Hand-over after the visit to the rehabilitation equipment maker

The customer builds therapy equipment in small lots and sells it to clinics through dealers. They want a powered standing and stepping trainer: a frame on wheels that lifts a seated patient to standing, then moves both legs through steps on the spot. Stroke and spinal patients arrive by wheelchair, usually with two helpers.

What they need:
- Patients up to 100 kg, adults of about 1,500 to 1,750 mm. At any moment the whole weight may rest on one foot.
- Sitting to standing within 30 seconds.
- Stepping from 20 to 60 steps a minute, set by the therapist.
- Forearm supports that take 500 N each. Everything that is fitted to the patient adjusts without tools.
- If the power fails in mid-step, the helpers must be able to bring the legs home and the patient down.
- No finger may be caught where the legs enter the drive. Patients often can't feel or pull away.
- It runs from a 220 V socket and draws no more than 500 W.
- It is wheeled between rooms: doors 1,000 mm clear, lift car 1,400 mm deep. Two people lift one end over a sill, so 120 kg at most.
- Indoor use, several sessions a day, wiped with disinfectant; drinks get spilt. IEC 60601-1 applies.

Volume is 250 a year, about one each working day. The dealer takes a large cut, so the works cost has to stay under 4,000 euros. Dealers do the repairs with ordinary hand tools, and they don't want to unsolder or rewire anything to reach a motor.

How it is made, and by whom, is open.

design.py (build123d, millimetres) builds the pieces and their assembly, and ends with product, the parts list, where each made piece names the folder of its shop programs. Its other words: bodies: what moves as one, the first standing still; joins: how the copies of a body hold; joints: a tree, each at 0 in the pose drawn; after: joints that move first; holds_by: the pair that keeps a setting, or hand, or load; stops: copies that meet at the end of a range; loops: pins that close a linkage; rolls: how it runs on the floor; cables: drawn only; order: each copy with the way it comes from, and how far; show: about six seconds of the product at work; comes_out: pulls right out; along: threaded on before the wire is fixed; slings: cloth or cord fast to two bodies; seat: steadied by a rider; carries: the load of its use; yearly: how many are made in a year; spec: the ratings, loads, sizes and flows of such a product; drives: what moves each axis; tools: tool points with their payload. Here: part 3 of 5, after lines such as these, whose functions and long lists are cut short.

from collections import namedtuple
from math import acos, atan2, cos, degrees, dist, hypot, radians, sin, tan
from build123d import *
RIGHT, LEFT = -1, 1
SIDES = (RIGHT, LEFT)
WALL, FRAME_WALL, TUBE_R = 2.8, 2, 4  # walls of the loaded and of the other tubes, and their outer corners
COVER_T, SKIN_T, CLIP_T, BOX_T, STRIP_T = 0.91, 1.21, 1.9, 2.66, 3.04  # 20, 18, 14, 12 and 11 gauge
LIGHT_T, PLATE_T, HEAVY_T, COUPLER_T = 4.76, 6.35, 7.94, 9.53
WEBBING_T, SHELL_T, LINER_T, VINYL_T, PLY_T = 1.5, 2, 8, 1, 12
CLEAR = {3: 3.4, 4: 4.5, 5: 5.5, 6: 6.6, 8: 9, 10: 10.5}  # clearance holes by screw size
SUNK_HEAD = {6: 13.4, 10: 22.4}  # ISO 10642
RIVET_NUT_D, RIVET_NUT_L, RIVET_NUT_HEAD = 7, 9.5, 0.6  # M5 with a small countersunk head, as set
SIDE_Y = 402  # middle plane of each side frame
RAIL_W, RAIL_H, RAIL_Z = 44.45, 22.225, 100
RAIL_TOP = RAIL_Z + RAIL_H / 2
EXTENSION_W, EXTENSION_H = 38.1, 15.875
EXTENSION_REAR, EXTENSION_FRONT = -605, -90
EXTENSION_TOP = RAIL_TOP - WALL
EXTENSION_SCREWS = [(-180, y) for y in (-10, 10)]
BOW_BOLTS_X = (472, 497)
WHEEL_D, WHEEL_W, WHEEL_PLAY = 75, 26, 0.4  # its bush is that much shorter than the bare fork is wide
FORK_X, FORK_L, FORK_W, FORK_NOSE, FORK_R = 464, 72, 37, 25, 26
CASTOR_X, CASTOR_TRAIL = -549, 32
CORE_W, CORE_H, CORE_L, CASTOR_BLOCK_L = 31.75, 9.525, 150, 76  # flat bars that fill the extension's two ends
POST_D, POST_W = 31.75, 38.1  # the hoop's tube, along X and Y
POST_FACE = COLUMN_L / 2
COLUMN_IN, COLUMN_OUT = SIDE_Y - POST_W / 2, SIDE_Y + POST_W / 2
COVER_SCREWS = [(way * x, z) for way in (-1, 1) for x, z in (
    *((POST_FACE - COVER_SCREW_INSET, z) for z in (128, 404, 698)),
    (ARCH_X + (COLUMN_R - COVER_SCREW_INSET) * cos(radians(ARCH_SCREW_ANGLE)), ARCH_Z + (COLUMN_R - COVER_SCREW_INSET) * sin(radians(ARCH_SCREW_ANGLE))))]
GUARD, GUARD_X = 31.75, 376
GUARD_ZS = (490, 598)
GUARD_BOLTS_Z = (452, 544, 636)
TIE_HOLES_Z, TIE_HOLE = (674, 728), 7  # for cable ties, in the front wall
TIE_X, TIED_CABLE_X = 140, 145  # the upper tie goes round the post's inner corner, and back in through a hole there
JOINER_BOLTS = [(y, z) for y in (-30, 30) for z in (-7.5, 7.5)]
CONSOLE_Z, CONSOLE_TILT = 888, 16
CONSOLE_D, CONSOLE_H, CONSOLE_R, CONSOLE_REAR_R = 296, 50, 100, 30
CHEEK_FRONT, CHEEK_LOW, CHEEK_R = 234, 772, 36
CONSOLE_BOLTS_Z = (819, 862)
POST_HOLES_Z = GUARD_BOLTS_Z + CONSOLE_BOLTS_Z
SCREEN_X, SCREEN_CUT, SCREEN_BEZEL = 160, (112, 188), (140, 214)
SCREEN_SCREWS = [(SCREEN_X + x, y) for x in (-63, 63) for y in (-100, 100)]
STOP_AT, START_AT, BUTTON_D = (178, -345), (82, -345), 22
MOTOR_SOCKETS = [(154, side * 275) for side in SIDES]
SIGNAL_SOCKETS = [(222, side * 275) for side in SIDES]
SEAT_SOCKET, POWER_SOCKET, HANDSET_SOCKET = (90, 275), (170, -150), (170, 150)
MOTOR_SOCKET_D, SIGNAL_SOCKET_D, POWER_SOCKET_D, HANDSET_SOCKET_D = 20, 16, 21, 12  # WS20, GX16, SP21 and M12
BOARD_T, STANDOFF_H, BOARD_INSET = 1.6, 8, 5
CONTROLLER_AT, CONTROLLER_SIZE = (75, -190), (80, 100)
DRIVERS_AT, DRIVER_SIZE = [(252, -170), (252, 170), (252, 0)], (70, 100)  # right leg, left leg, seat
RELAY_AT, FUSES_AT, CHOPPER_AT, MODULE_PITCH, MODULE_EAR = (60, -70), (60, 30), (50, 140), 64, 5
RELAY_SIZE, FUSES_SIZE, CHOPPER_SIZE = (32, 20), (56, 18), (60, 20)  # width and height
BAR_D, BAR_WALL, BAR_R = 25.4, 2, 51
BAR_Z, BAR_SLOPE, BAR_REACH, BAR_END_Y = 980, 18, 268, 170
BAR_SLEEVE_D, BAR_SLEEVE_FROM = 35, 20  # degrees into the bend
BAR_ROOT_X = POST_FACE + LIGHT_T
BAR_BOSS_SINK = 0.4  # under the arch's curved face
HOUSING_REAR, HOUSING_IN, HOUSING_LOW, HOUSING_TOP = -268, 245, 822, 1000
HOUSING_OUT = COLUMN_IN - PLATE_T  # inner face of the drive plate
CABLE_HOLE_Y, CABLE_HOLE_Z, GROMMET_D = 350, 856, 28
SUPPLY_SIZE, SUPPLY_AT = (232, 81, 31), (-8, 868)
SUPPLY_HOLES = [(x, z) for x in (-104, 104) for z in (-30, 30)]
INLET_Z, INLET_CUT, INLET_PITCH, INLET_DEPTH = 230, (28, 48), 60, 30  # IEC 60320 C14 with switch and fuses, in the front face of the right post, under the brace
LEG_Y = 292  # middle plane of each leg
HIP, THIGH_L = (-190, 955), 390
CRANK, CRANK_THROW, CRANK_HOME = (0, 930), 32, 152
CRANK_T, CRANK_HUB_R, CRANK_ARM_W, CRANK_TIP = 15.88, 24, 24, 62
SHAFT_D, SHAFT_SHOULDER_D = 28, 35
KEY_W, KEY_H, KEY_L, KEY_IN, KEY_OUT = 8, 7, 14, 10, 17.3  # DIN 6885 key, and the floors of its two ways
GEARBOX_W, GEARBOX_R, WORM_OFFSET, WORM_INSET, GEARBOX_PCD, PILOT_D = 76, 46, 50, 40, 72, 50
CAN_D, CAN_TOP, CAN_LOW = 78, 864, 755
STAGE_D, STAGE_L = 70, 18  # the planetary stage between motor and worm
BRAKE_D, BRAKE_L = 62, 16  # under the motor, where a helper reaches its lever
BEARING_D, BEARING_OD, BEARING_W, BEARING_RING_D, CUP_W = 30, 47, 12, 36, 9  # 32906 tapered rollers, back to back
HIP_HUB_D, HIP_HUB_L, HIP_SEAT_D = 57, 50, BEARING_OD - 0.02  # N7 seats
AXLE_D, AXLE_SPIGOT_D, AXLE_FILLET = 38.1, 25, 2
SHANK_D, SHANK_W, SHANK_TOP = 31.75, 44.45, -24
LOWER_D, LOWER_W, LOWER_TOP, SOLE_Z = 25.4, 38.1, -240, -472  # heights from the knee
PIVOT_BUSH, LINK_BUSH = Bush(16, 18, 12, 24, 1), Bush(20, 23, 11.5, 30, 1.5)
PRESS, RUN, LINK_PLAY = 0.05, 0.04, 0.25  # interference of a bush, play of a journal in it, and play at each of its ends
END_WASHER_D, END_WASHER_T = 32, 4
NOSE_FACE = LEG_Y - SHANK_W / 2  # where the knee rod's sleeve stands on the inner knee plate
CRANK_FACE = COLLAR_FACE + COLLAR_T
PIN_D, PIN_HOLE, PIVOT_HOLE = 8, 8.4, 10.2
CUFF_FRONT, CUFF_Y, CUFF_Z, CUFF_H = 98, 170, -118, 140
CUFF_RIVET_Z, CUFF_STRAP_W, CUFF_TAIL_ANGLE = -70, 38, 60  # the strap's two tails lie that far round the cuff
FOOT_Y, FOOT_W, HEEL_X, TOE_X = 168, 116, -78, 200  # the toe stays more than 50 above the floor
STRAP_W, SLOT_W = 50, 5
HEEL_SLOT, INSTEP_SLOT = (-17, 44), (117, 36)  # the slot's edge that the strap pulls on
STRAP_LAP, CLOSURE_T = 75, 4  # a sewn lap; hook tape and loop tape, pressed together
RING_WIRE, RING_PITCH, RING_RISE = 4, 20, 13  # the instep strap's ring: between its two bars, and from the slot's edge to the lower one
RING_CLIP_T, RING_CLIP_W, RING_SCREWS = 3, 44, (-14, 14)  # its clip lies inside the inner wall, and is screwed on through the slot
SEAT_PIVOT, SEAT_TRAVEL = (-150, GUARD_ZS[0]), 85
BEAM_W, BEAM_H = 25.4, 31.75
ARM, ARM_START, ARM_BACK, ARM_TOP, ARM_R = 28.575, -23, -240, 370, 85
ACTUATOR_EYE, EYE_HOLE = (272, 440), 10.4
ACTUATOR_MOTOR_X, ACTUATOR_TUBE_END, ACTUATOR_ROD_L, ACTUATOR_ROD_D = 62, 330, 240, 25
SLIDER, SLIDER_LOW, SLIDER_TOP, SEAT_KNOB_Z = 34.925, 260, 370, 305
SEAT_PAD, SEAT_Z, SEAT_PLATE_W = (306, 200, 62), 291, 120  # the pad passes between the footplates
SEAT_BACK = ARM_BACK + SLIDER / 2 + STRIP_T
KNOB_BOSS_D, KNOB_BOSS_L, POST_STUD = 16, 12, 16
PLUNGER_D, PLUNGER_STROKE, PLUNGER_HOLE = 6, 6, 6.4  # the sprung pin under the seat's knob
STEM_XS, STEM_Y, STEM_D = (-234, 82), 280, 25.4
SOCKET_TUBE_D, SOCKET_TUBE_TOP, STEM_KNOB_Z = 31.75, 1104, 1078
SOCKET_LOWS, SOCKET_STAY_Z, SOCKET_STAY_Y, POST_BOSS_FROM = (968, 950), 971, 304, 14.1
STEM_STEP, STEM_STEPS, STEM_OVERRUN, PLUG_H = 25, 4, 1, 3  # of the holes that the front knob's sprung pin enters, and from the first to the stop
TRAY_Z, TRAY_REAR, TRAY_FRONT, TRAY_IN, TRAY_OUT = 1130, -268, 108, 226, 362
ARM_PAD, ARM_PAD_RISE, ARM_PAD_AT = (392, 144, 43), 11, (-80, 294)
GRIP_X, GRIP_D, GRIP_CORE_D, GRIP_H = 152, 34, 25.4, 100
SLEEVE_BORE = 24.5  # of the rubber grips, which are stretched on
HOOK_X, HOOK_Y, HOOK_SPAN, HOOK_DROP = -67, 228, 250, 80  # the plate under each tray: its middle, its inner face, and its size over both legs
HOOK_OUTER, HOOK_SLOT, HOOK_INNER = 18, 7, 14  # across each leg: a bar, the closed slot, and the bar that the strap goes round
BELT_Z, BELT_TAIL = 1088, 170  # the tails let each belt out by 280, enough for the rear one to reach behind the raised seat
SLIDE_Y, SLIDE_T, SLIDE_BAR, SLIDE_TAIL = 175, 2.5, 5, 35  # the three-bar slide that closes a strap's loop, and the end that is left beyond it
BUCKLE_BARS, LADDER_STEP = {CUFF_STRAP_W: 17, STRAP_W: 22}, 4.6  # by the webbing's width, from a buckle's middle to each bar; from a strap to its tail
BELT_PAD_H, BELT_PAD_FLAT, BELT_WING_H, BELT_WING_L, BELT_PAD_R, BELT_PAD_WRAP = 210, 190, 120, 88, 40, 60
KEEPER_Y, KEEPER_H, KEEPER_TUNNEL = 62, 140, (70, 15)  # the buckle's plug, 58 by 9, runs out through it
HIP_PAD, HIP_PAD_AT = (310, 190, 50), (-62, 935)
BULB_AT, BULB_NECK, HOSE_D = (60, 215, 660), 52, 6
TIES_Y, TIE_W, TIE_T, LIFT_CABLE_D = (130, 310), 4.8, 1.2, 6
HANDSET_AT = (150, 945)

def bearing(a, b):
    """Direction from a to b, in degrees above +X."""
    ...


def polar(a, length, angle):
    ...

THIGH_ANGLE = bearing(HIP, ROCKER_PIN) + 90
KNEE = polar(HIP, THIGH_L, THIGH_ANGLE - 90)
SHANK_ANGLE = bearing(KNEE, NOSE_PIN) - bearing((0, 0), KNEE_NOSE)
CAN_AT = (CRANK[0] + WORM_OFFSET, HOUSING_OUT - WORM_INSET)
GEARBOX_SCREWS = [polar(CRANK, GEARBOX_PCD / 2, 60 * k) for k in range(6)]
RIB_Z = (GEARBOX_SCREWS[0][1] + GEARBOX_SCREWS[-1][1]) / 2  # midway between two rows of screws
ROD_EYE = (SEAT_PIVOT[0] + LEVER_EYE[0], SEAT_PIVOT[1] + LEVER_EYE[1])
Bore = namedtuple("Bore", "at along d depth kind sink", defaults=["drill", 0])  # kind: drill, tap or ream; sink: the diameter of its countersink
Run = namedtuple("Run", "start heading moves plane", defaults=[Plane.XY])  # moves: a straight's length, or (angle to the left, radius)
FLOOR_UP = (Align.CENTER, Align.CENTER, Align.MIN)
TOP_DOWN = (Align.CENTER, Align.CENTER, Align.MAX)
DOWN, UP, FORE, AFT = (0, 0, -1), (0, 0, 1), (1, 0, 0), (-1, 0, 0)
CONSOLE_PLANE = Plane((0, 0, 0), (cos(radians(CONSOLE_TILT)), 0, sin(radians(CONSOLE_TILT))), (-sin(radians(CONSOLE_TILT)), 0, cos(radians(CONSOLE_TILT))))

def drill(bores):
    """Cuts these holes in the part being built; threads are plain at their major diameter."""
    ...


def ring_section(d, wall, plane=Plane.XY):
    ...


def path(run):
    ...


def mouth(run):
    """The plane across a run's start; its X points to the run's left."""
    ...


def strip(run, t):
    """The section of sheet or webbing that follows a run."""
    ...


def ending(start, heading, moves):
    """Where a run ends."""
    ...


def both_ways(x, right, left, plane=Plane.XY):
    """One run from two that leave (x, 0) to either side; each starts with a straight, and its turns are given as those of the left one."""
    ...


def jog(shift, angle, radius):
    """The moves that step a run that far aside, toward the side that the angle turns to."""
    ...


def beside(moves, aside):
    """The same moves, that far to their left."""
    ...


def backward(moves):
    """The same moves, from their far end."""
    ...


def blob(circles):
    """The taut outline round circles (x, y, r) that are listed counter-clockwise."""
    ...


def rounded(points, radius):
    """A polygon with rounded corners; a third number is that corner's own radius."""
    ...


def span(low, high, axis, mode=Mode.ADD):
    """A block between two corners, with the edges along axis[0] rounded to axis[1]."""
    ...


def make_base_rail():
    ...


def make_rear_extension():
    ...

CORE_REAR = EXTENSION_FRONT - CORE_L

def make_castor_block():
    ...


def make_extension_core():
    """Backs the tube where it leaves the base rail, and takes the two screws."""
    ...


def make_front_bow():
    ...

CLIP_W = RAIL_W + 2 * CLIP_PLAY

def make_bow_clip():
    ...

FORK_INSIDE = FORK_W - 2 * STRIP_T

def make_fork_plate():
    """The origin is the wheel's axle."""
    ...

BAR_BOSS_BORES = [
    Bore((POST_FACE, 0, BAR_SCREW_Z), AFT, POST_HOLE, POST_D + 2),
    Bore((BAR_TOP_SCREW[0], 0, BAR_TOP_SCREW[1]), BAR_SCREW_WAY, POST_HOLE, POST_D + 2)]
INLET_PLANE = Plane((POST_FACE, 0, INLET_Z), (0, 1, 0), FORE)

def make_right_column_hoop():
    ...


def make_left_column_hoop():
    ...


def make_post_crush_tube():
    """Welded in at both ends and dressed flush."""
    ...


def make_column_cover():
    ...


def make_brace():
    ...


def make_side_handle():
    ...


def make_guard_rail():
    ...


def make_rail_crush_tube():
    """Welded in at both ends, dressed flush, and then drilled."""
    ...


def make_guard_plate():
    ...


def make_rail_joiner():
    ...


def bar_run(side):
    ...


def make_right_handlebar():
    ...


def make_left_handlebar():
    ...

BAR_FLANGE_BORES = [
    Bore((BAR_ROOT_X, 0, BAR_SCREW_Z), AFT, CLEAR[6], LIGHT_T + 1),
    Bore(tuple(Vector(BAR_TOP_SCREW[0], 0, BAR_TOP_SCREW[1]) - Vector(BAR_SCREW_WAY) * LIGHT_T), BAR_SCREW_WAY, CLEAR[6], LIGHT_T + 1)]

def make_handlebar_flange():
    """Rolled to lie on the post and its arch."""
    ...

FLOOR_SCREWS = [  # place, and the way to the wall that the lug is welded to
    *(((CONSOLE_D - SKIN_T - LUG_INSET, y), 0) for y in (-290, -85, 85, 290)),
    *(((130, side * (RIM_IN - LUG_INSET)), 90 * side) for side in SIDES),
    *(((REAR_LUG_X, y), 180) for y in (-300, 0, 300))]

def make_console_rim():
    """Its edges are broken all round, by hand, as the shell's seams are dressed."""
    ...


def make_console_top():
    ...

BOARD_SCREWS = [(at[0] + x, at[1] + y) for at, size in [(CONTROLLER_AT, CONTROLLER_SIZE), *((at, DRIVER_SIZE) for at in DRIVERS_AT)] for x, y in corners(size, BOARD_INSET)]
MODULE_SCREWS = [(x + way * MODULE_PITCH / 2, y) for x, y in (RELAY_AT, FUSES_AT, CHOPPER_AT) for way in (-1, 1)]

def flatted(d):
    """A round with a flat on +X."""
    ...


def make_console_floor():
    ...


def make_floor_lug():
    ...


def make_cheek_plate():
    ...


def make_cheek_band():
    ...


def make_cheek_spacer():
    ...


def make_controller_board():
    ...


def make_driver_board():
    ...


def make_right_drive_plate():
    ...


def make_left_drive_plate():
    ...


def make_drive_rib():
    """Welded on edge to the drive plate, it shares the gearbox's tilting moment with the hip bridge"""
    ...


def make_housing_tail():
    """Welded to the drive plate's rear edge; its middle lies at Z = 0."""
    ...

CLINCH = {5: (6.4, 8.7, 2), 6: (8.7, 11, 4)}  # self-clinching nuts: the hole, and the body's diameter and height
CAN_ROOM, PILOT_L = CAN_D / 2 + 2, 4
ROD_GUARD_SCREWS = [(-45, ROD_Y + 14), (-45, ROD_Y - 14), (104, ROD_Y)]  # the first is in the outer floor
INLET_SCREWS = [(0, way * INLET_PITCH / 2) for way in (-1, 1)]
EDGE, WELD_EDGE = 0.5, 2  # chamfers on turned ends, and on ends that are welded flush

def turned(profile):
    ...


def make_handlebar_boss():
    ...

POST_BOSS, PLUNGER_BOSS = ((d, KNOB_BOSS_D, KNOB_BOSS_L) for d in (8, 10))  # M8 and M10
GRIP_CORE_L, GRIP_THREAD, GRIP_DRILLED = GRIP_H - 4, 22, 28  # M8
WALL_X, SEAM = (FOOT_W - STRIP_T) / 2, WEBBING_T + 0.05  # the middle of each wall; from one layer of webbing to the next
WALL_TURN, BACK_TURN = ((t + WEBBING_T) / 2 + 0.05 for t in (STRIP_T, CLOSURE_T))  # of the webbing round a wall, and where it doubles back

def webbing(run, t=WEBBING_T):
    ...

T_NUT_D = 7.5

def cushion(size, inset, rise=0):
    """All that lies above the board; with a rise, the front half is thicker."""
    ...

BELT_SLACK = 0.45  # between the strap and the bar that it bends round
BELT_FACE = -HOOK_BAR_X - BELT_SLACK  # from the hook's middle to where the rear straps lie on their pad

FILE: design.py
SLIDE_RAMP = [(-50, 1.5 * WEBBING_T + SEAM), (SEAM + SLIDE_T + WEBBING_T + 0.1 - (3 * WEBBING_T + SEAM) * (1 - cos(radians(50)))) / sin(radians(50)), (50, 1.5 * WEBBING_T)]
SLIDE_WINDOW = ending((0, 0), 90, SLIDE_RAMP)[1]


def make_belt_strap():
    """The rear left one: from its tail round the buckle's bar, across the pad, through the hook's slot and back. Both layers weave through the slide."""
    x, bar, bend, around = BELT_FACE - WEBBING_T / 2, BUCKLE_BARS[STRAP_W], (-90, 1.5 * WEBBING_T), PLATE_T + BELT_SLACK - WEBBING_T
    weave, half = [*SLIDE_RAMP, SLIDE_BAR, *SLIDE_RAMP[::-1]], SLIDE_WINDOW + SLIDE_BAR / 2
    closing = jog(HOOK_INNER + 2 * BELT_SLACK + WEBBING_T - SEAM, -45, 5)
    return webbing(Run((x - LADDER_STEP, bar + BELT_TAIL), -90, [
        BELT_TAIL, (180, LADDER_STEP / 2), SLIDE_Y - half - bar, *weave, HOOK_Y + around - SLIDE_Y - half, bend, HOOK_INNER + 2 * (BELT_SLACK - WEBBING_T), bend, around,
        *closing, ending((0, HOOK_Y), -90, closing)[1] - SLIDE_Y - half, *backward(beside(weave, -SEAM)), SLIDE_TAIL]))


def make_belt_keeper():
    """Sewn to the pad at both ends, and so slack that the strap and its plug run out from under it once the buckle is pressed."""
    half = [KEEPER_TUNNEL[0] / 2 - 2, *jog(KEEPER_TUNNEL[1], -75, 3)]
    half.append(KEEPER_H / 2 - ending((0, 0), 90, half)[1])
    with BuildPart() as keeper:
        extrude(strip(both_ways(BELT_FACE - KEEPER_TUNNEL[1] - WEBBING_T / 2, half, half, Plane.XZ), WEBBING_T), CUFF_STRAP_W / 2, both=True)
    return keeper.part


def belt_layer(depth, t):
    """A layer of the rear pad, whose middle lies that far in from the webbing; its wings curl toward the patient."""
    half, root, wing, top = [BELT_PAD_FLAT / 2, (-BELT_PAD_WRAP, BELT_PAD_R - depth), BELT_WING_L], BELT_PAD_FLAT / 2 - 2, BELT_WING_H / 2, BELT_PAD_H / 2
    crown = rounded([(root, -wing, 0), (root, wing, 0), (root - 40, top), (40 - root, top), (-root, wing, 0), (-root, -wing, 0), (40 - root, -top), (root - 40, -top)], 70)
    with BuildPart() as layer:
        extrude(strip(both_ways(BELT_FACE + depth, half, half), t), wing, both=True)
        fillet(layer.edges().filter_by(GeomType.LINE).filter_by(lambda e: abs(e.length - t) < 0.01 and abs(e.center().Y) > root + BELT_PAD_R + 10), 20)
        extrude(Plane.YZ.offset(BELT_FACE + depth) * crown, t / 2, both=True)
    return layer.part


def make_belt_pad():
    return belt_layer(SHELL_T / 2, SHELL_T)


def make_belt_liner():
    return belt_layer(SHELL_T + LINER_T / 2, LINER_T)


# ======================================================================== Bought pieces


def rod(d, low, high, at=(0, 0), mode=Mode.ADD):
    """A round length along Z, in the part being built."""
    with Locations((*at, low)):
        Cylinder(d / 2, high - low, align=FLOOR_UP, mode=mode)


def hexagon(across, low, high, mode=Mode.ADD):
    with BuildSketch(Plane.XY.offset(low)) as outline:
        RegularPolygon(across / 2, 6, major_radius=False)
    extrude(outline.sketch, high - low, mode=mode)


def shank_profile(d, length):
    return [(d / 2, 0), (d / 2, 0.6 - length), (d / 2 - 0.6, -length), (0, -length)]


KEY_SIZE = {3: 2, 4: 2.5, 5: 3, 6: 4, 8: 5, 10: 6}
NUT_ACROSS = {4: 7, 6: 10, 8: 13, 10: 16}
NUT_H = {4: (3.2, 5), 6: (5.2, 7), 8: (6.8, 9.2), 10: (8.4, 11.4)}

def button_screw(d, length):
    head, high = {3: (5.7, 1.65), 4: (7.6, 2.2), 5: (9.5, 2.75), 6: (10.5, 3.3), 8: (14, 4.4)}[d]
    with BuildPart() as screw:
        add(turned([(0, high), (0.4 * d, high), (0.45 * head, 0.4 * high), (head / 2, 0.15 * high), (head / 2, 0), *shank_profile(d, length)]))
        hexagon(KEY_SIZE[d], 0.3 * high, high, Mode.SUBTRACT)
    return screw.part


def cap_screw(d, length):
    head, key = {8: (13, 6), 10: (16, 8)}[d]
    with BuildPart() as screw:
        add(turned([(0, d), (0.445 * head, d), (head / 2, 0.9 * d), (head / 2, 0), *shank_profile(d, length)]))
        hexagon(key, 0.45 * d, d, Mode.SUBTRACT)
    return screw.part


def sunk_screw(d, length):
    head = SUNK_HEAD[d] / 2
    with BuildPart() as screw:
        add(turned([(0, 0), (head, 0), (d / 2, d / 2 - head), *shank_profile(d, length)[1:]]))
        hexagon(KEY_SIZE[d], -0.44 * d, 0, Mode.SUBTRACT)
    return screw.part


def plain_pin(d, low, high):
    with BuildPart() as pin:
        rod(d, low, high)
    return pin.part


def ring(bore, d, low, high):
    with BuildPart() as piece:
        rod(d, low, high)
        rod(bore, low, high, mode=Mode.SUBTRACT)
    return piece.part


def lock_nut(d):
    with BuildPart() as nut:
        hexagon(NUT_ACROSS[d], 0, NUT_H[d][0])
        rod(0.92 * NUT_ACROSS[d], *NUT_H[d])
        rod(d, 0, NUT_H[d][1], mode=Mode.SUBTRACT)
    return nut.part


def thin_nut(d, across, high):
    with BuildPart() as nut:
        hexagon(across, 0, high)
        rod(d, 0, high, mode=Mode.SUBTRACT)
    return nut.part


def flanged_bush(size):
    """Its flange lies below Z = 0."""
    a, b, flange, end = size.bore / 2, (size.d + PRESS) / 2, size.flange_d / 2, size.length - size.flange_t
    return turned([(a + 1, -size.flange_t), (flange, -size.flange_t), (flange, 0), (b, 0), (b, end - 0.6), (b - 0.3, end), (a, end), (a, 1 - size.flange_t)])


def end_washer():
    hole, sink = CLEAR[6] / 2, SUNK_HEAD[6] / 2
    return turned([(hole, 0), (END_WASHER_D / 2, 0), (END_WASHER_D / 2, END_WASHER_T - 1), (END_WASHER_D / 2 - 1, END_WASHER_T), (sink, END_WASHER_T), (hole, END_WASHER_T - sink + hole)])


RACE = ((21.7, BEARING_W - CUP_W), (19.8, BEARING_W))  # the cup's raceway, from the cone's back face


def bearing_cone():
    """With its rollers and seal; its back face lies at Z = 0."""
    bore, face, (wide, narrow) = BEARING_D / 2, BEARING_RING_D / 2, [(r - 0.1, z) for r, z in RACE]
    return turned([(bore + EDGE, 0), (face, 0), (face, 1), (23, 1), (23, wide[1] - 0.5), (wide[0], wide[1] - 0.5), wide, narrow, (bore, BEARING_W), (bore, EDGE)])


def bearing_cup():
    return turned([*RACE, *((BEARING_OD / 2, z) for _, z in RACE[::-1])])


HIP_NUT_D, HIP_NUT_H = 44, 10.5


def hip_nut():
    """Its narrow face bears on the spacer alone."""
    bore, face, r = BEARING_D / 2, AXLE_D / 2, HIP_NUT_D / 2
    with BuildPart() as nut:
        add(turned([(bore, 0), (face, 0), (r, 1.5), (r, 7), (r - 2, HIP_NUT_H), (bore, HIP_NUT_H)]))
        with PolarLocations(r, 4):
            Box(4, 5, 2 * HIP_NUT_H, mode=Mode.SUBTRACT)
    return nut.part


def nut_cap(d):
    outside, high = NUT_ACROSS[d] * 1.16 + 2, NUT_H[d][1] + 9
    with BuildPart() as cap:
        rod(outside, 0.3, high)
        fillet(cap.edges().sort_by(Axis.Z)[-1], outside / 3)
        hexagon(NUT_ACROSS[d] - PRESS, 0, NUT_H[d][1], Mode.SUBTRACT)
        rod(d + 1, 0, high - 2, mode=Mode.SUBTRACT)
    return cap.part


def clinch_nut(d):
    hole, body, high = CLINCH[d]
    return turned([(d / 2, -0.9), (hole / 2, -0.9), (hole / 2, 0), (body / 2, 0), (body / 2, high), (d / 2, high)])


def rivet_nut():
    """As set: its head is flush at Z = 0, its bulge lies behind the tube's wall."""
    r, back = RIVET_NUT_D / 2, -FRAME_WALL - 0.1
    return turned([(2.5, -0.1), (r + RIVET_NUT_HEAD - 0.1, -0.1), (r, -RIVET_NUT_HEAD), (r, back), (r + 1, back - 0.3), (r + 1, back - 1), (r, back - 1.4), (r, -RIVET_NUT_L), (2.5, -RIVET_NUT_L)])


def t_nut():
    """Its flange lies on the board at Z = 0."""
    return turned([(3, -9), (T_NUT_D / 2, -9), (T_NUT_D / 2, 0), (9.5, 0), (9.5, 1.2), (3, 1.2)])


def rivet(grip):
    return turned([(0, 2.4), (2, 1.7), (3.5, 0), (2, 0), (2, -grip), (3.5, -grip), (2, -grip - 1.7), (0, -grip - 2.4)])


def wing_nut():
    with BuildPart() as nut:
        rod(11, 0, 7.8)
        extrude(Plane.XZ * rounded([(-5, 3), (5, 3), (15, 13), (11, 15.6), (4, 7.8), (-4, 7.8), (-11, 15.6), (-15, 13)], 0), 1.2, both=True)
        rod(6, 0, 16, mode=Mode.SUBTRACT)
    return nut.part


def star_head(low, neck, high):
    """A star knob's neck and head, in the part being built."""
    with BuildSketch(Plane.XY.offset(low + neck)) as star:
        Circle(18)
        with PolarLocations(20, 7):
            Circle(5.4, mode=Mode.SUBTRACT)
    extrude(star.sketch, high)
    rod(18, low, low + neck)


def star_knob():
    """M8; the tip that bears on the post lies at Z = 0."""
    with BuildPart() as knob:
        star_head(POST_STUD, 5, 14)
        rod(8, 0, POST_STUD)
    return knob.part


PLUNGER_L = KNOB_BOSS_L + 6


def plunger_body():
    with BuildPart() as body:
        rod(PLUNGER_BOSS[0], 0, KNOB_BOSS_L)
        hexagon(13, KNOB_BOSS_L, PLUNGER_L)
        rod(PLUNGER_D + 0.05, 0, PLUNGER_L, mode=Mode.SUBTRACT)
    return body.part


def plunger_knob(neck, high):
    with BuildPart() as knob:
        star_head(PLUNGER_L, neck, high)
        rod(PLUNGER_D, -PLUNGER_STROKE, PLUNGER_L)
    return knob.part


def grip_knob():
    with BuildPart() as knob:
        rod(50, -22, -9)
        fillet(knob.edges().filter_by(GeomType.CIRCLE), 4)
        rod(22, -9, 0)
        rod(8, 0, 20)
    return knob.part


def grip_sleeve():
    with BuildPart() as sleeve:
        rod(GRIP_D, 0, GRIP_H)
        fillet(sleeve.edges().sort_by(Axis.Z)[-1], 2)
        rod(SLEEVE_BORE, 0, GRIP_CORE_L, mode=Mode.SUBTRACT)
    return sleeve.part


def bar_sleeve():
    """Foam tube with a closed end, as it lies on the right bar's bend; turned over, it fits the left one."""
    start = ending((0, 0), 0, [BAR_REACH - BAR_R, (BAR_SLEEVE_FROM, BAR_R)])
    run = Run(start, BAR_SLEEVE_FROM, [(90 - BAR_SLEEVE_FROM, BAR_R), bar_run(RIGHT).moves[-1]])
    with BuildPart() as sleeve:
        sweep(ring_section(BAR_SLEEVE_D, (BAR_SLEEVE_D - SLEEVE_BORE) / 2, mouth(run)), path(run))
        with Locations(Plane(path(run) @ 1, z_dir=(0, 1, 0))):
            Cylinder(BAR_SLEEVE_D / 2, 4, align=FLOOR_UP)
    return sleeve.part


def lock_pin(length):
    """The head bears at Z = 0; the balls near its tip are not drawn."""
    return turned([(0, 21), (3.5, 21), (3.5, 18), (9, 18), (10.5, 15), (10.5, 11), (6.5, 7), (6.5, 0), *shank_profile(PIN_D, length)])


def tube_plug():
    with BuildPart() as plug:
        span((-ARM / 2, -ARM / 2, 0), (ARM / 2, ARM / 2, 3), (Axis.Z, TUBE_R))
        span((WALL - ARM / 2, WALL - ARM / 2, -12), (ARM / 2 - WALL, ARM / 2 - WALL, 0), (Axis.Z, TUBE_R - WALL))
    return plug.part


def post_plug():
    r, neck = STEM_D / 2, STEM_D / 2 - WALL + 0.3
    return turned([(0, -PLUG_H), (r - 1.5, -PLUG_H), (r, -1.5), (r, 0), (neck, 0), (neck, 10), (neck - 1, 12), (neck - 3, 12), (neck - 3, 0), (0, 0)])


def grommet(t, d=GROMMET_D):
    """Slit, so that it goes round the leads; the slit is not drawn"""
    r = d / 2
    return turned([(r - 4, -t / 2 - 3), (r, -t / 2 - 3), (r + 1.5, -t / 2), (r, -t / 2), (r, t / 2), (r + 3, t / 2), (r + 2, t / 2 + 3), (r - 4, t / 2 + 3)])


def wheel(bore, hub):
    with BuildPart() as piece:
        rod(WHEEL_D, -WHEEL_W / 2, WHEEL_W / 2)
        fillet(piece.edges().filter_by(GeomType.CIRCLE), 7)
        rod(26, -hub / 2, hub / 2)
        rod(bore, -hub, hub, mode=Mode.SUBTRACT)
    return piece.part


CASTOR_TOP = EXTENSION_TOP - EXTENSION_H
CASTOR_W, CASTOR_HEAD, BRAKE_PIVOT = 44, CASTOR_TOP - 9, (-30, 67)


def castor_stem():
    top = CASTOR_TOP
    return turned([(0, top + 12.5), (6, top + 12.5), (6, top), (17, top), (17, top - 3), (22, top - 5), (22, CASTOR_HEAD), (6, CASTOR_HEAD), (6, top - 15), (8, top - 15), (8, top - 18), (0, top - 18)])


def castor_hood():
    axle = (-CASTOR_TRAIL, WHEEL_D / 2)
    with BuildPart() as hood:
        extrude(Plane.XZ * blob([(*axle, 33), (8, 66, 12), (-4, CASTOR_HEAD - 5, 5), (-56, CASTOR_HEAD - 9, 5)]), CASTOR_W / 2, both=True)
        fillet([edge for face in hood.faces().filter_by(Axis.Y) for edge in face.edges()], 4)
        rod(56, 58, CASTOR_HEAD)
        with Locations(Plane((axle[0], 0, axle[1]), z_dir=(0, 1, 0))):
            Cylinder(WHEEL_D / 2 + 1.5, WHEEL_W + 4, mode=Mode.SUBTRACT)
            Cylinder(4, 2 * CASTOR_W, mode=Mode.SUBTRACT)
        for side in SIDES:
            drill([Bore((BRAKE_PIVOT[0], side * CASTOR_W / 2, BRAKE_PIVOT[1]), (0, -side, 0), 14, 2)])
        rod(12.1, CASTOR_TOP - 15, CASTOR_TOP, mode=Mode.SUBTRACT)
        rod(16.2, CASTOR_TOP - 18.1, CASTOR_TOP - 14.9, mode=Mode.SUBTRACT)
    return hood.part


def castor_axle():
    half = CASTOR_W / 2
    return turned([(0, -half - 1.5), (16, -half - 1.5), (17, -half), (4, -half), (4, half), (17, half), (16, half + 1.5), (0, half + 1.5)])


def cable_tie():
    """Round a guard rail and the cable beneath it."""
    with BuildPart() as tie:
        for grown, mode in ((TIE_T, Mode.ADD), (0, Mode.SUBTRACT)):
            corner = GUARD / 2 - TUBE_R
            loop = [(corner, corner, TUBE_R), (-corner, corner, TUBE_R), (-corner, -corner, TUBE_R), (0, -(GUARD + LIFT_CABLE_D) / 2, LIFT_CABLE_D / 2 + 0.2), (corner, -corner, TUBE_R)]
            extrude(Plane.XZ * blob([(x, z, r + grown) for x, z, r in loop]), TIE_W / 2, both=True, mode=mode)
        span((-GUARD / 2 - 6, -3.5, -3), (-GUARD / 2, 3.5, 4), None)
    return tie.part


def post_tie(cable_d=0):
    """In through two holes and round a front post's inner corner, which lies at the origin with the post toward -X and +Y; with a cable, round that too."""
    front, back, r = POST_W / 2 - TIE_HOLE / 2 + 2 * TIE_T, TIE_X - POST_FACE + TIE_HOLE / 2 - 2 * TIE_T, FRAME_WALL / 2 + 0.2
    cable = [(TIED_CABLE_X - POST_FACE, -cable_d / 2, cable_d / 2 + 0.2)] * bool(cable_d)
    loop = [(-TUBE_R, TUBE_R, TUBE_R + 0.02), (-FRAME_WALL / 2, front - r, r), (back + r, FRAME_WALL / 2, r), *cable]
    with BuildPart() as tie:
        for grown, mode in ((TIE_T, Mode.ADD), (0, Mode.SUBTRACT)):
            extrude(blob([(x, y, r + grown) for x, y, r in loop]), TIE_W / 2, both=True, mode=mode)
    return tie.part


def earth_lug():
    with BuildPart() as lug:
        extrude(blob([(0, 0, 5), (-16, 0, 2.5)]), 1, UP)
        span((-20, -2.5, 0), (-11, 2.5, 5), (Axis.X, 2))
        rod(5.3, 0, 1, mode=Mode.SUBTRACT)
    return lug.part


def castor_pedal():
    with BuildPart() as pedal:
        extrude(Plane.XZ * rounded([(-55, 76), (-58, 80), (-90, 86), (-92, 81), (-72, 73), (-94, 48), (-90, 45), (-63, 66)], 1), 14, both=True)
        add(castor_hood(), mode=Mode.SUBTRACT)
    return pedal.part


def gearbox(side):
    """Worm gearbox, on its output axis; its flange lies on the drive plate at Y = 0."""
    worm, flange = (WORM_OFFSET, -side * WORM_INSET), CAN_TOP + STAGE_L - CRANK[1]
    with BuildPart() as box:
        with Locations(Plane((0, 0, 0), FORE, (0, -side, 0))):
            Cylinder(GEARBOX_R, GEARBOX_W, align=FLOOR_UP)
            Cylinder(PILOT_D / 2, PILOT_L, align=TOP_DOWN)
        rod(56, flange, 42, worm)
        rod(STAGE_D, flange, flange + 10, worm)
        drill([Bore((0, -side * GEARBOX_W, 0), (0, side, 0), SHAFT_SHOULDER_D + 0.1, 70), *(Bore((x - CRANK[0], 0, z - CRANK[1]), (0, -side, 0), 6, 14) for x, z in GEARBOX_SCREWS)])
    return box.part


def motor_can():
    with BuildPart() as can:
        rod(CAN_D, CAN_LOW - CAN_TOP, 0)
        fillet(can.edges().sort_by(Axis.Z)[0], 4)
        with Locations([(way * (CAN_D / 2 - 2), 0, CAN_LOW - CAN_TOP + 24) for way in (-1, 1)]):
            Cylinder(11, 4, rotation=(0, 90, 0), mode=Mode.SUBTRACT)
    return can.part


def motor_brake():
    """Its top lies at Z = 0; a key in the end of the motor's shaft winds the leg by hand."""
    with BuildPart() as brake:
        rod(BRAKE_D, -BRAKE_L, 0)
        chamfer(brake.edges().sort_by(Axis.Z)[0], 2)
        hexagon(6, -BRAKE_L, 8 - BRAKE_L, Mode.SUBTRACT)
    return brake.part


def brake_lever():
    """Held down, it frees the brake without power, so that a helper can push the leg home; it springs back, and is drawn fixed"""
    with BuildPart() as lever:
        with BuildSketch(Plane.XY.offset(-BRAKE_L)):
            add(blob([(0, 0, 16), (BRAKE_D - 8, 0, 7)]))
            Circle(9, mode=Mode.SUBTRACT)
        extrude(amount=-4)
    return lever.part


def output_shaft():
    """Its end lies at Z = 0, flush with the crank; the keyway is on +X."""
    r, shoulder, end = SHAFT_D / 2 - 0.01, SHAFT_SHOULDER_D / 2, CRANK_FACE - HOUSING_OUT + 10
    with BuildPart() as shaft:
        add(turned([(0, 0), (r - 1, 0), (r, -1), (r, -CRANK_T), (shoulder, -CRANK_T), (shoulder, end), (0, end)]))
        span((KEY_IN, -KEY_W / 2, -1 - KEY_L), (SHAFT_D, KEY_W / 2, -1), None, Mode.SUBTRACT)
    return shaft.part


def shaft_key():
    with BuildPart() as key:
        span((KEY_IN, -KEY_W / 2, -1 - KEY_L), (KEY_IN + KEY_H, KEY_W / 2, -1), None)
    return key.part


def actuator_case():
    """Origin at its rear eye; the rod points along -X."""
    with BuildPart() as case:
        span((-108, -34, -36), (-22, 34, 26), (Axis.X, 14))
        with Locations((-ACTUATOR_MOTOR_X, 0, -36)):
            Cylinder(31, 62, align=TOP_DOWN)
        fillet(case.edges().sort_by(Axis.Z)[0], 6)
        rod(18, -103, -98, (-ACTUATOR_MOTOR_X, 0))
        extrude(Plane.XZ * blob([(0, 0, 13), (-24, 0, 13)]), BEAM_W / 2 - 0.2, both=True)
        Cylinder(EYE_HOLE / 2, 40, rotation=(90, 0, 0), mode=Mode.SUBTRACT)
    return case.part


def release_lever():
    """Pulled, it lets the seat sink at a damped rate without power."""
    with BuildPart() as lever:
        extrude(Plane.XZ.offset(34) * blob([(-88, -5, 8), (-42, -5, 4.5)]), 6, (0, -1, 0))
    return lever.part


def actuator_tube():
    with BuildPart() as tube:
        extrude(ring_section(38, (38 - ACTUATOR_ROD_D - 0.1) / 2, Plane.YZ.offset(-108)), 108 - ACTUATOR_TUBE_END)
    return tube.part


def actuator_rod():
    """Origin at its eye."""
    with BuildPart() as piece:
        with BuildSketch(Plane.YZ):
            Circle(ACTUATOR_ROD_D / 2)
        extrude(amount=ACTUATOR_ROD_L)
        Cylinder(14, ARM - 0.4, rotation=(90, 0, 0))
        Cylinder(EYE_HOLE / 2, 40, rotation=(90, 0, 0), mode=Mode.SUBTRACT)
    return piece.part


def power_supply():
    with BuildPart() as supply:
        Box(*SUPPLY_SIZE, align=FLOOR_UP)
        for at in SUPPLY_HOLES:
            rod(4, 0, 8, at, Mode.SUBTRACT)
    return supply.part


def mains_inlet():
    """Its flange lies below Z = 0, its terminals in a boot above."""
    with BuildPart() as inlet:
        span((-16, -INLET_PITCH / 2 - 5, -3), (16, INLET_PITCH / 2 + 5, 0), (Axis.Z, 6))
        span((0.3 - INLET_CUT[0] / 2, 0.3 - INLET_CUT[1] / 2, 0), (INLET_CUT[0] / 2 - 0.3, INLET_CUT[1] / 2 - 0.3, INLET_DEPTH), (Axis.Z, 2))
        span((-12, -21, -3), (12, -4, 14), (Axis.Z, 2), Mode.SUBTRACT)  # IEC 60320 C14 mouth
        span((-9, 10, -7), (9, 21, -3), None)
        for at in INLET_SCREWS:
            rod(CLEAR[3], -3, 0, at, Mode.SUBTRACT)
    return inlet.part


def panel_socket(d):
    """Its flange bears on the panel at Z = 0."""
    with BuildPart() as body:
        add(turned([(0, 0), (d / 2 + 2, 0), (d / 2 + 2, 2), (d / 2, 2), (d / 2, 8), (d / 2 - 2, 8), (d / 2 - 2, 3), (0, 3)]))
        extrude(flatted(d), 14, DOWN)
    return body.part


def panel_plug(d, length):
    r = d / 2
    return turned([(r, 2), (r + 2, 2), (r + 2, 13), (r, 14), (r - 0.5, length - 10), (0.6 * r, length - 7), (0.7 * r, length - 5), (0.7 * r, length), (0, length), (0, 3.2), (r - 2.2, 3.2), (r - 2.2, 8), (r, 8)])


def push_button(head, high):
    r = BUTTON_D / 2
    return turned([(0, -38), (r, -38), (r, 0), (r + 3.5, 0), (r + 3.5, 4), (r, 4), (r, high - 6), (head / 2, high - 6), (head / 2, high - 2), (head / 2 - 4, high), (0, high)])


def screen_case():
    with BuildPart() as case:
        span((-SCREEN_BEZEL[0] / 2, -SCREEN_BEZEL[1] / 2, 0), (SCREEN_BEZEL[0] / 2, SCREEN_BEZEL[1] / 2, 6), (Axis.Z, 5))
        span((1 - SCREEN_CUT[0] / 2, 1 - SCREEN_CUT[1] / 2, -26), (SCREEN_CUT[0] / 2 - 1, SCREEN_CUT[1] / 2 - 1, 0), (Axis.Z, 3))
        span((-47, -80, 5), (47, 80, 6), None, Mode.SUBTRACT)
        for x, y in SCREEN_SCREWS:
            rod(3, 0, 5, (x - SCREEN_X, y), Mode.SUBTRACT)
    return case.part


def screen_glass():
    with BuildPart() as glass:
        span((-47, -80, 5), (47, 80, 6), None)
    return glass.part


def floor_module(width, high):
    """A relay, fuse block or chopper with a screw ear at each end."""
    with BuildPart() as module:
        span((-MODULE_PITCH / 2 - 6, -8, 0), (MODULE_PITCH / 2 + 6, 8, MODULE_EAR), (Axis.Z, 4))
        span((-25, -width / 2, 0), (25, width / 2, high), (Axis.Z, 3))
        for way in (-1, 1):
            rod(CLEAR[4], 0, MODULE_EAR, (way * MODULE_PITCH / 2, 0), Mode.SUBTRACT)
    return module.part


def handset():
    with BuildPart() as case:
        span((-26, -62, 0), (26, 62, 18), (Axis.Z, 6))
        with Locations((0, 12, 18)):
            with GridLocations(22, 19, 2, 5):
                Cylinder(6, 1.5, align=FLOOR_UP)
    return case.part


def air_bag():
    return cushion(HIP_PAD, VINYL_T)


def pump_bulb():
    with BuildPart() as bulb:
        with BuildSketch(Plane.XZ):
            with BuildLine():
                Spline((5, 38), (8, 24), (19, -6), (14, -30), (5, -38))
                Polyline((5, -38), (0, -38), (0, BULB_NECK), (4, BULB_NECK), (8, 46), (5, 38))
            make_face()
        revolve(axis=Axis.Z)
    return bulb.part


def buckle(width, flange=0):
    """Both halves, shut, with their backs at X = 0. At each end the webbing turns round a bar, and the lip beyond it locks the tail"""
    bar, half, slot = BUCKLE_BARS[width], width / 2 + 4, width + 0.4
    with BuildPart() as piece:
        span((-9, -bar - 16, -half), (0, bar + 16, half), (Axis.X, 3))
        if flange:  # on the socket half, to sew it down by
            span((-1.5, -bar - 16, -half - flange), (0, -8, half + flange), (Axis.X, 3))
        for way in (-1, 1):
            span((-9, -6, way * half - 3), (0, 6, way * half + 3), (Axis.X, 2), Mode.SUBTRACT)
            with Locations((0, way * (bar + 1.5), 0)):
                Box(20, 13, slot, mode=Mode.SUBTRACT)
            with Locations((0, way * (bar + 12), 0)):
                Box(2 * (LADDER_STEP + WEBBING_T), 10, slot, mode=Mode.SUBTRACT)
            rod(LADDER_STEP - WEBBING_T, -half + 1, half - 1, (-(LADDER_STEP + WEBBING_T) / 2, way * bar))
    return piece.part


BUCKLE_SPLIT = 12


def buckle_prongs(grown=0):
    """The plug's tongue, and the two catches that show in the socket's sides."""
    with BuildPart() as prongs:
        span((-7 - grown, -10 - grown, -20 - grown), (-2 + grown, BUCKLE_SPLIT, 20 + grown), None)
        span((-7 - grown, -5 - grown, -28), (-2 + grown, 5, 28), None)
    return prongs.part


def belt_socket():
    with BuildPart() as socket:
        add(buckle(STRAP_W, 6))
        split(bisect_by=Plane.XZ.offset(-BUCKLE_SPLIT))
        add(buckle_prongs(0.2), mode=Mode.SUBTRACT)
    return socket.part


def belt_plug():
    with BuildPart() as plug:
        add(buckle(STRAP_W))
        split(bisect_by=Plane.XZ.offset(-BUCKLE_SPLIT), keep=Keep.BOTTOM)
        add(buckle_prongs())
    return plug.part


def belt_slide():
    """The face that its end bars press the webbing with lies at X = 0."""
    with BuildPart() as slide:
        with BuildSketch(Plane.YZ):
            RectangleRounded(3 * SLIDE_BAR + 2 * SLIDE_WINDOW, STRAP_W + 1 + 2 * SLIDE_BAR, 4)
            with GridLocations(SLIDE_WINDOW + SLIDE_BAR, 0, 2, 1):
                RectangleRounded(SLIDE_WINDOW, STRAP_W + 1, 0.5, mode=Mode.SUBTRACT)
        extrude(amount=SLIDE_T)
    return slide.part


RING_CLIP_BORES = [Bore((-STRIP_T / 2, -RING_RISE - SLOT_W / 2, z), AFT, 4, RING_CLIP_T + 1) for z in RING_SCREWS]


def strap_ring():
    """Its lower bar lies along Z, its upper one toward +X."""
    bend = (90, 1.5 * RING_WIRE)
    side, bar = RING_PITCH - 2 * bend[1], STRAP_W + 1
    run = Run((0, 0), -90, [bar / 2, bend, side, bend, bar, bend, side, bend, bar / 2], Plane.XZ)
    with BuildPart() as piece:
        with BuildSketch(mouth(run)):
            Circle(RING_WIRE / 2)
        sweep(path=path(run))
    return piece.part


def ring_clip():
    """Folded round the ring's lower bar, which lies along Z."""
    back, low = -STRIP_T / 2 - RING_CLIP_T, -RING_RISE - SLOT_W - 5
    with BuildPart() as clip:
        with BuildSketch():
            Circle(-back)
            with Locations((back, low)):
                Rectangle(RING_CLIP_T, -low, align=(Align.MIN, Align.MIN))
            Circle(RING_WIRE / 2 + 0.1, mode=Mode.SUBTRACT)
        extrude(amount=RING_CLIP_W / 2, both=True)
        drill(RING_CLIP_BORES)
    return clip.part


def closure(strap):
    """Hook tape on a foot strap's tail and loop tape on its back, drawn shut as one"""
    *arch, last = strap.arch
    return webbing(Run(polar(strap.bar, last, strap.heading), strap.heading, backward(beside(arch, BACK_TURN))), CLOSURE_T)


# ======================================================================== Places


def place(at, axis=UP, across=None):
    """A place whose Z points along axis."""
    return Location(Plane(origin=at, x_dir=across, z_dir=axis))


def upright(x, y, z, angle=0):
    """Stands a flat piece in the side plane, its X that far above level."""
    return Pos(x, y, z) * Rot(0, -angle, 0) * Rot(90, 0, 0)


def outward(side, at, y):
    """On a cross axis through (x, z), that far from the middle, with Z pointing out."""
    return place((at[0], side * y, at[1]), (0, side, 0), FORE)


def inward(side, at, y):
    return place((at[0], side * y, at[1]), (0, -side, 0), FORE)


def flip(side):
    """Turns a left-hand flat piece over for the right side."""
    return Rot(180 * (side == RIGHT), 0, 0)


def copies(piece, places):
    return [at * piece for at in places]


def paired(piece, places):
    """The copies of the right side, then those of the left; places gives one or several for a side."""
    return [at * piece for side in SIDES for found in [places(side)] for at in (found if isinstance(found, list) else [found])]


THIGH = Pos(HIP[0], 0, HIP[1]) * Rot(0, -THIGH_ANGLE, 0)
SHANK = Pos(KNEE[0], 0, KNEE[1]) * Rot(0, -SHANK_ANGLE, 0)
SEAT = Pos(SEAT_PIVOT[0], 0, SEAT_PIVOT[1])
SEAT_FACE = SEAT * place((SEAT_BACK, 0, SEAT_Z), FORE, UP)
INLET = Pos(LIGHT_T, -SIDE_Y, 0) * Location(INLET_PLANE)  # on the bracket's face, with Z pointing out
PLUNGER = SEAT * place((ARM_BACK - SLIDER / 2, 0, SEAT_KNOB_Z), AFT)
CONSOLE = Pos(POST_FACE, 0, CONSOLE_Z)
FLOOR = CONSOLE * Location(CONSOLE_PLANE)
ACTUATOR = Pos(ACTUATOR_EYE[0], 0, ACTUATOR_EYE[1]) * Rot(0, -bearing(ROD_EYE, ACTUATOR_EYE), 0)
KNEE_IN, KNEE_OUT = NOSE_FACE - PLATE_T, LEG_Y + SHANK_W / 2 + PLATE_T  # outer faces of the knee plates
POST_BOSS_Y = STEM_Y - POST_BOSS_FROM
TRAY_TOP = TRAY_Z + STRIP_T
BOARD_Z = STANDOFF_H + BOARD_T


def frame(side):
    return Pos(0, side * SIDE_Y, 0)


def castor(side):
    return Pos(CASTOR_X, side * SIDE_Y, 0)


def crank_at(side, y):
    """On the crank's axis, with X along its arm and Z pointing in."""
    return place((CRANK[0], side * y, CRANK[1]), (0, -side, 0), (cos(radians(CRANK_HOME)), 0, sin(radians(CRANK_HOME))))


def crank_plate(side):
    return crank_at(side, CRANK_FACE + CRANK_T / 2)


def shank_tube(side):
    """Turned so that the stop screw is on the outside."""
    return SHANK * Pos(0, side * LEG_Y, 0) * Rot(0, 0, 180 * (side == RIGHT))


def hip_ends(side, depth=0):
    """That far inside each end of the hip hub, with Z pointing into it."""
    return [outward(side, HIP, LEG_Y - HIP_HUB_L / 2 + depth), inward(side, HIP, LEG_Y + HIP_HUB_L / 2 - depth)]


def foot(side):
    return SHANK * Pos(0, side * FOOT_Y, SOLE_Z)


def cuff_at(side):
    return SHANK * Pos(CUFF_FRONT, side * CUFF_Y, 0)


def stem(side, x, z):
    """On the axis of a forearm post, with X toward its knob."""
    return place((x, side * STEM_Y, z), UP, (0, -side, 0))


def arm_pad(side):
    return Pos(ARM_PAD_AT[0], side * ARM_PAD_AT[1], TRAY_TOP)


def hip_pad(side):
    return inward(side, HIP_PAD_AT, HOUSING_IN) * Rot(0, 0, 180 * (side == RIGHT))


def belt(side):
    """The rear belt's pad and buckle count with the right side; the front belt is the same, turned round, and counts with the left."""
    return Pos(HOOK_X, 0, BELT_Z) * Rot(0, 0, 180 * (side == LEFT))


def knob_boss(side, x):
    return inward(side, (x, STEM_KNOB_Z), POST_BOSS_Y)


def below(at):
    """On the console's underside, with Z pointing out."""
    return FLOOR * place((*at, 0), DOWN, FORE)


def above(at, z):
    return FLOOR * Pos(*at, z)


def can_at(side):
    return Pos(CAN_AT[0], side * CAN_AT[1], CAN_TOP)


def brake_at(side):
    return Pos(CAN_AT[0], side * CAN_AT[1], CAN_LOW)


def strap_at(side, slot, along):
    """In the plane of a foot strap, with X toward the machine's middle and Y that way."""
    return foot(side) * place((slot[0], 0, slot[1]), Vector(0, -side, 0).cross(Vector(along)), (0, -side, 0))


def ring_at(side):
    return strap_at(side, INSTEP_SLOT, UP) * Pos(WALL_X, RING_RISE)


def belt_ends(side):
    """The places of that side's rear strap and front strap."""
    return [belt(end) * flip(-side * end) for end in SIDES]


def rod_guard_screws(side, z):
    return [place((x, side * y, z), DOWN) for x, y in ROD_GUARD_SCREWS]


def thread(d, pitch, start, end, male):
    return {"male": male, "d": d, "pitch": pitch, "from": list(start), "to": list(end)}


if __name__ == "__main__":
    link_bush, pivot_bush = flanged_bush(LINK_BUSH), flanged_bush(PIVOT_BUSH)
    assembly = Compound(children=[
        *paired(make_base_rail(), frame),  # Base rail
        frame(RIGHT) * make_right_column_hoop(),  # Right column hoop-1
        frame(LEFT) * make_left_column_hoop(),  # Left column hoop-1
        *paired(make_post_crush_tube(), lambda s: [place((POST_FACE, s * SIDE_Y, z), AFT) for z in POST_HOLES_Z]),  # Post crush tube
        *paired(rivet_nut(), lambda s: [outward(s, at, COLUMN_OUT) for at in COVER_SCREWS]),  # Cover rivet nut

        *paired(make_handlebar_boss(), lambda s: [frame(s) * place(bore.at, -Vector(bore.along)) * Pos(0, 0, -sink) for bore, sink in zip(BAR_BOSS_BORES, (0, BAR_BOSS_SINK))]),  # Handlebar boss
        Pos(POST_FACE, -COLUMN_IN, TIE_HOLES_Z[1]) * flip(RIGHT) * post_tie(),  # Right post tie-1
        Pos(POST_FACE, COLUMN_IN, TIE_HOLES_Z[1]) * post_tie(LIFT_CABLE_D),  # Left post tie-1
        *paired(make_brace(), frame),  # Brace
        *paired(make_side_handle(), frame),  # Side handle
        *paired(make_fork_plate(), lambda s: [frame(s) * upright(FORK_X, way * (FORK_W - STRIP_T) / 2, WHEEL_D / 2) for way in SIDES]),  # Fork plate
        *paired(wheel(12.1, FORK_INSIDE - 1), lambda s: outward(s, (FORK_X, WHEEL_D / 2), SIDE_Y)),  # Front wheel
        *paired(ring(8.2, 12, (WHEEL_PLAY - FORK_INSIDE) / 2, (FORK_INSIDE - WHEEL_PLAY) / 2), lambda s: outward(s, (FORK_X, WHEEL_D / 2), SIDE_Y)),  # Wheel bush
        *paired(button_screw(8, 50), lambda s: outward(s, (FORK_X, WHEEL_D / 2), SIDE_Y + FORK_W / 2)),  # Wheel bolt
        *paired(lock_nut(8), lambda s: inward(s, (FORK_X, WHEEL_D / 2), SIDE_Y - FORK_W / 2)),  # Wheel nut
        *paired(make_rear_extension(), lambda s: frame(s) * Pos(0, 0, EXTENSION_TOP)),  # Rear extension
        *paired(make_castor_block(), lambda s: frame(s) * Pos(EXTENSION_REAR, 0, CASTOR_TOP + WALL + CORE_H / 2)),  # Castor block
        *paired(make_extension_core(), lambda s: frame(s) * Pos(CORE_REAR, 0, EXTENSION_TOP - WALL - CORE_H / 2)),  # Extension core
        *paired(button_screw(6, 12), lambda s: [frame(s) * Pos(x, y, RAIL_TOP) for x, y in EXTENSION_SCREWS]),  # Extension screw
        *paired(castor_stem(), castor),  # Castor stem
        *paired(castor_hood(), castor),  # Castor hood
        *paired(castor_pedal(), castor),  # Castor pedal
        *paired(castor_axle(), lambda s: outward(s, (CASTOR_X - CASTOR_TRAIL, WHEEL_D / 2), SIDE_Y)),  # Castor axle
        *paired(plain_pin(14, -2, 0.6), lambda s: [castor(s) * outward(way, BRAKE_PIVOT, CASTOR_W / 2) for way in SIDES]),  # Castor rivet
        *paired(wheel(8.1, WHEEL_W + 3.6), lambda s: outward(s, (CASTOR_X - CASTOR_TRAIL, WHEEL_D / 2), SIDE_Y)),  # Castor wheel
        Pos(0, 0, RAIL_Z) * make_front_bow(),  # Front bow-1
        *paired(make_bow_clip(), lambda s: frame(s) * Pos(0, 0, RAIL_TOP)),  # Bow clip
        *paired(button_screw(6, 60), lambda s: [outward(s, (x, RAIL_Z), SIDE_Y + CLIP_W / 2 + CLIP_T) for x in BOW_BOLTS_X]),  # Bow bolt
        *paired(lock_nut(6), lambda s: [inward(s, (x, RAIL_Z), SIDE_Y - CLIP_W / 2 - CLIP_T) for x in BOW_BOLTS_X]),  # Bow nut
        *paired(nut_cap(6), lambda s: [inward(s, (x, RAIL_Z), SIDE_Y - CLIP_W / 2 - CLIP_T) for x in BOW_BOLTS_X]),  # Bow cap
        *paired(make_column_cover(), lambda s: upright(0, s * (COLUMN_OUT + COVER_T / 2), 0)),  # Column cover
        *paired(button_screw(5, 12), lambda s: [outward(s, at, COLUMN_OUT + COVER_T) for at in COVER_SCREWS]),  # Cover screw

        *copies(make_guard_rail(), [Pos(0, 0, z) for z in GUARD_ZS]),  # Guard rail
        *copies(make_rail_crush_tube(), [place((GUARD_X + GUARD / 2, y, level + z), AFT) for level in GUARD_ZS for y, z in JOINER_BOLTS]),  # Rail crush tube
        *paired(make_guard_plate(), lambda s: place((POST_FACE, s * SIDE_Y, 0), FORE, (0, 1, 0))),  # Guard plate
        Pos(GUARD_X, 0, GUARD_ZS[0] + GUARD / 2) * make_rail_joiner(),  # Rail joiner-1
        *paired(button_screw(8, 50), lambda s: [place((POST_FACE + PLATE_T, s * SIDE_Y, z), FORE) for z in GUARD_BOLTS_Z]),  # Guard bolt
        *paired(lock_nut(8), lambda s: [place((POST_FACE - POST_D, s * SIDE_Y, z), AFT) for z in GUARD_BOLTS_Z]),  # Guard nut
        *copies(button_screw(6, 40), [place((GUARD_X + GUARD / 2, y, level + z), FORE) for level in GUARD_ZS for y, z in JOINER_BOLTS]),  # Joiner bolt
        *copies(cable_tie(), [Pos(GUARD_X, y, GUARD_ZS[0]) for y in TIES_Y]),  # Cable tie
        Pos(BAR_ROOT_X, -SIDE_Y, BAR_Z) * make_right_handlebar(),  # Right handlebar-1
        Pos(BAR_ROOT_X, SIDE_Y, BAR_Z) * make_left_handlebar(),  # Left handlebar-1
        *paired(make_handlebar_flange(), frame),  # Handlebar flange
        *paired(button_screw(6, 16), lambda s: [frame(s) * place(bore.at, -Vector(bore.along)) for bore in BAR_FLANGE_BORES]),  # Handlebar screw
        *paired(bar_sleeve(), lambda s: Pos(BAR_ROOT_X, s * SIDE_Y, BAR_Z) * Rot(0, -BAR_SLOPE, 0) * flip(-s)),  # Handlebar sleeve

        CONSOLE * make_console_rim(),  # Console rim-1
        CONSOLE * make_console_top(),  # Console top-1
        FLOOR * make_console_floor(),  # Console floor-1
        *paired(make_cheek_plate(), lambda s: CONSOLE * upright(0, s * (COLUMN_IN + SKIN_T / 2), 0)),  # Cheek plate
        *paired(make_cheek_band(), lambda s: CONSOLE * frame(s)),  # Cheek band
        *paired(make_cheek_spacer(), lambda s: [place((POST_FACE, s * SIDE_Y, z), FORE) for z in CONSOLE_BOLTS_Z]),  # Cheek spacer
        *paired(cap_screw(8, 120), lambda s: [place((CHEEK_FRONT, s * SIDE_Y, z), FORE) for z in CONSOLE_BOLTS_Z]),  # Console bolt
        *paired(lock_nut(8), lambda s: [place((POST_FACE - POST_D, s * SIDE_Y, z), AFT) for z in CONSOLE_BOLTS_Z]),  # Console nut
        *copies(make_floor_lug(), [above(at, SKIN_T + LIGHT_T / 2) * Rot(0, 0, way) for at, way in FLOOR_SCREWS]),  # Floor lug
        *copies(button_screw(4, 6), [below(at) for at, _ in FLOOR_SCREWS]),  # Floor screw
        above((SCREEN_X, 0), CONSOLE_H) * screen_case(),  # Screen case-1
        above((SCREEN_X, 0), CONSOLE_H) * screen_glass(),  # Screen glass-1
        *copies(button_screw(3, 5), [above(at, CONSOLE_H - SKIN_T) * flip(RIGHT) for at in SCREEN_SCREWS]),  # Screen screw
        above(STOP_AT, CONSOLE_H) * push_button(40, 17),  # Stop button-1
        above(START_AT, CONSOLE_H) * push_button(26, 11),  # Start button-1
        *copies(thin_nut(BUTTON_D, 27, 5), [above(at, CONSOLE_H - SKIN_T - 5) for at in (STOP_AT, START_AT)]),  # Button nut
        *copies(panel_socket(MOTOR_SOCKET_D), map(below, MOTOR_SOCKETS)),  # Motor socket
        *copies(panel_plug(MOTOR_SOCKET_D, 44), map(below, MOTOR_SOCKETS)),  # Motor plug
        *copies(panel_socket(SIGNAL_SOCKET_D), map(below, SIGNAL_SOCKETS)),  # Signal socket
        *copies(panel_plug(SIGNAL_SOCKET_D, 36), map(below, SIGNAL_SOCKETS)),  # Signal plug
        below(SEAT_SOCKET) * panel_socket(SIGNAL_SOCKET_D),  # Seat socket-1
        below(SEAT_SOCKET) * panel_plug(SIGNAL_SOCKET_D, 36),  # Seat plug-1
        below(POWER_SOCKET) * panel_socket(POWER_SOCKET_D),  # Power socket-1
        below(POWER_SOCKET) * panel_plug(POWER_SOCKET_D, 68),  # Power plug-1
        below(HANDSET_SOCKET) * panel_socket(HANDSET_SOCKET_D),  # Handset socket-1
        below(HANDSET_SOCKET) * panel_plug(HANDSET_SOCKET_D, 28),  # Handset plug-1
        *copies(thin_nut(MOTOR_SOCKET_D, 24, 3), [above(at, SKIN_T) for at in MOTOR_SOCKETS]),  # Large panel nut
        above(POWER_SOCKET, SKIN_T) * thin_nut(POWER_SOCKET_D, 26, 3),  # Power panel nut-1
        *copies(thin_nut(SIGNAL_SOCKET_D, 19, 3), [above(at, SKIN_T) for at in [*SIGNAL_SOCKETS, SEAT_SOCKET]]),  # Panel nut
        above(HANDSET_SOCKET, SKIN_T) * thin_nut(HANDSET_SOCKET_D, 15, 3),  # Small panel nut-1
        *copies(ring(3, 4.2, 0, STANDOFF_H), [above(at, 0) for at in BOARD_SCREWS]),  # Standoff
        above(CONTROLLER_AT, STANDOFF_H) * make_controller_board(),  # Controller board-1
        *copies(make_driver_board(), [above(at, STANDOFF_H) for at in DRIVERS_AT]),  # Driver board
        *copies(button_screw(3, 6), [above(at, BOARD_Z) for at in BOARD_SCREWS]),  # Board screw
        above(RELAY_AT, SKIN_T) * floor_module(*RELAY_SIZE),  # Stop relay-1
        above(FUSES_AT, SKIN_T) * floor_module(*FUSES_SIZE),  # Fuse block-1
        above(CHOPPER_AT, SKIN_T) * floor_module(*CHOPPER_SIZE),  # Brake chopper-1
        *copies(button_screw(4, 12), map(below, MODULE_SCREWS)),  # Module screw
        *copies(lock_nut(4), [above(at, SKIN_T + MODULE_EAR) for at in MODULE_SCREWS]),  # Module nut
        outward(LEFT, HANDSET_AT, COLUMN_OUT + COVER_T) * Rot(0, 0, 180) * handset(),  # Handset-1

        upright(0, -HOUSING_OUT - PLATE_T / 2, 0) * make_right_drive_plate(),  # Right drive plate-1
        upright(0, HOUSING_OUT + PLATE_T / 2, 0) * make_left_drive_plate(),  # Left drive plate-1
        *paired(make_drive_rib(), lambda s: Pos(CRANK[0], s * COLUMN_IN, RIB_Z) * flip(s)),  # Drive rib
        *paired(make_housing_tail(), lambda s: Pos(0, 0, (HOUSING_LOW + HOUSING_TOP) / 2) * flip(s)),  # Housing tail
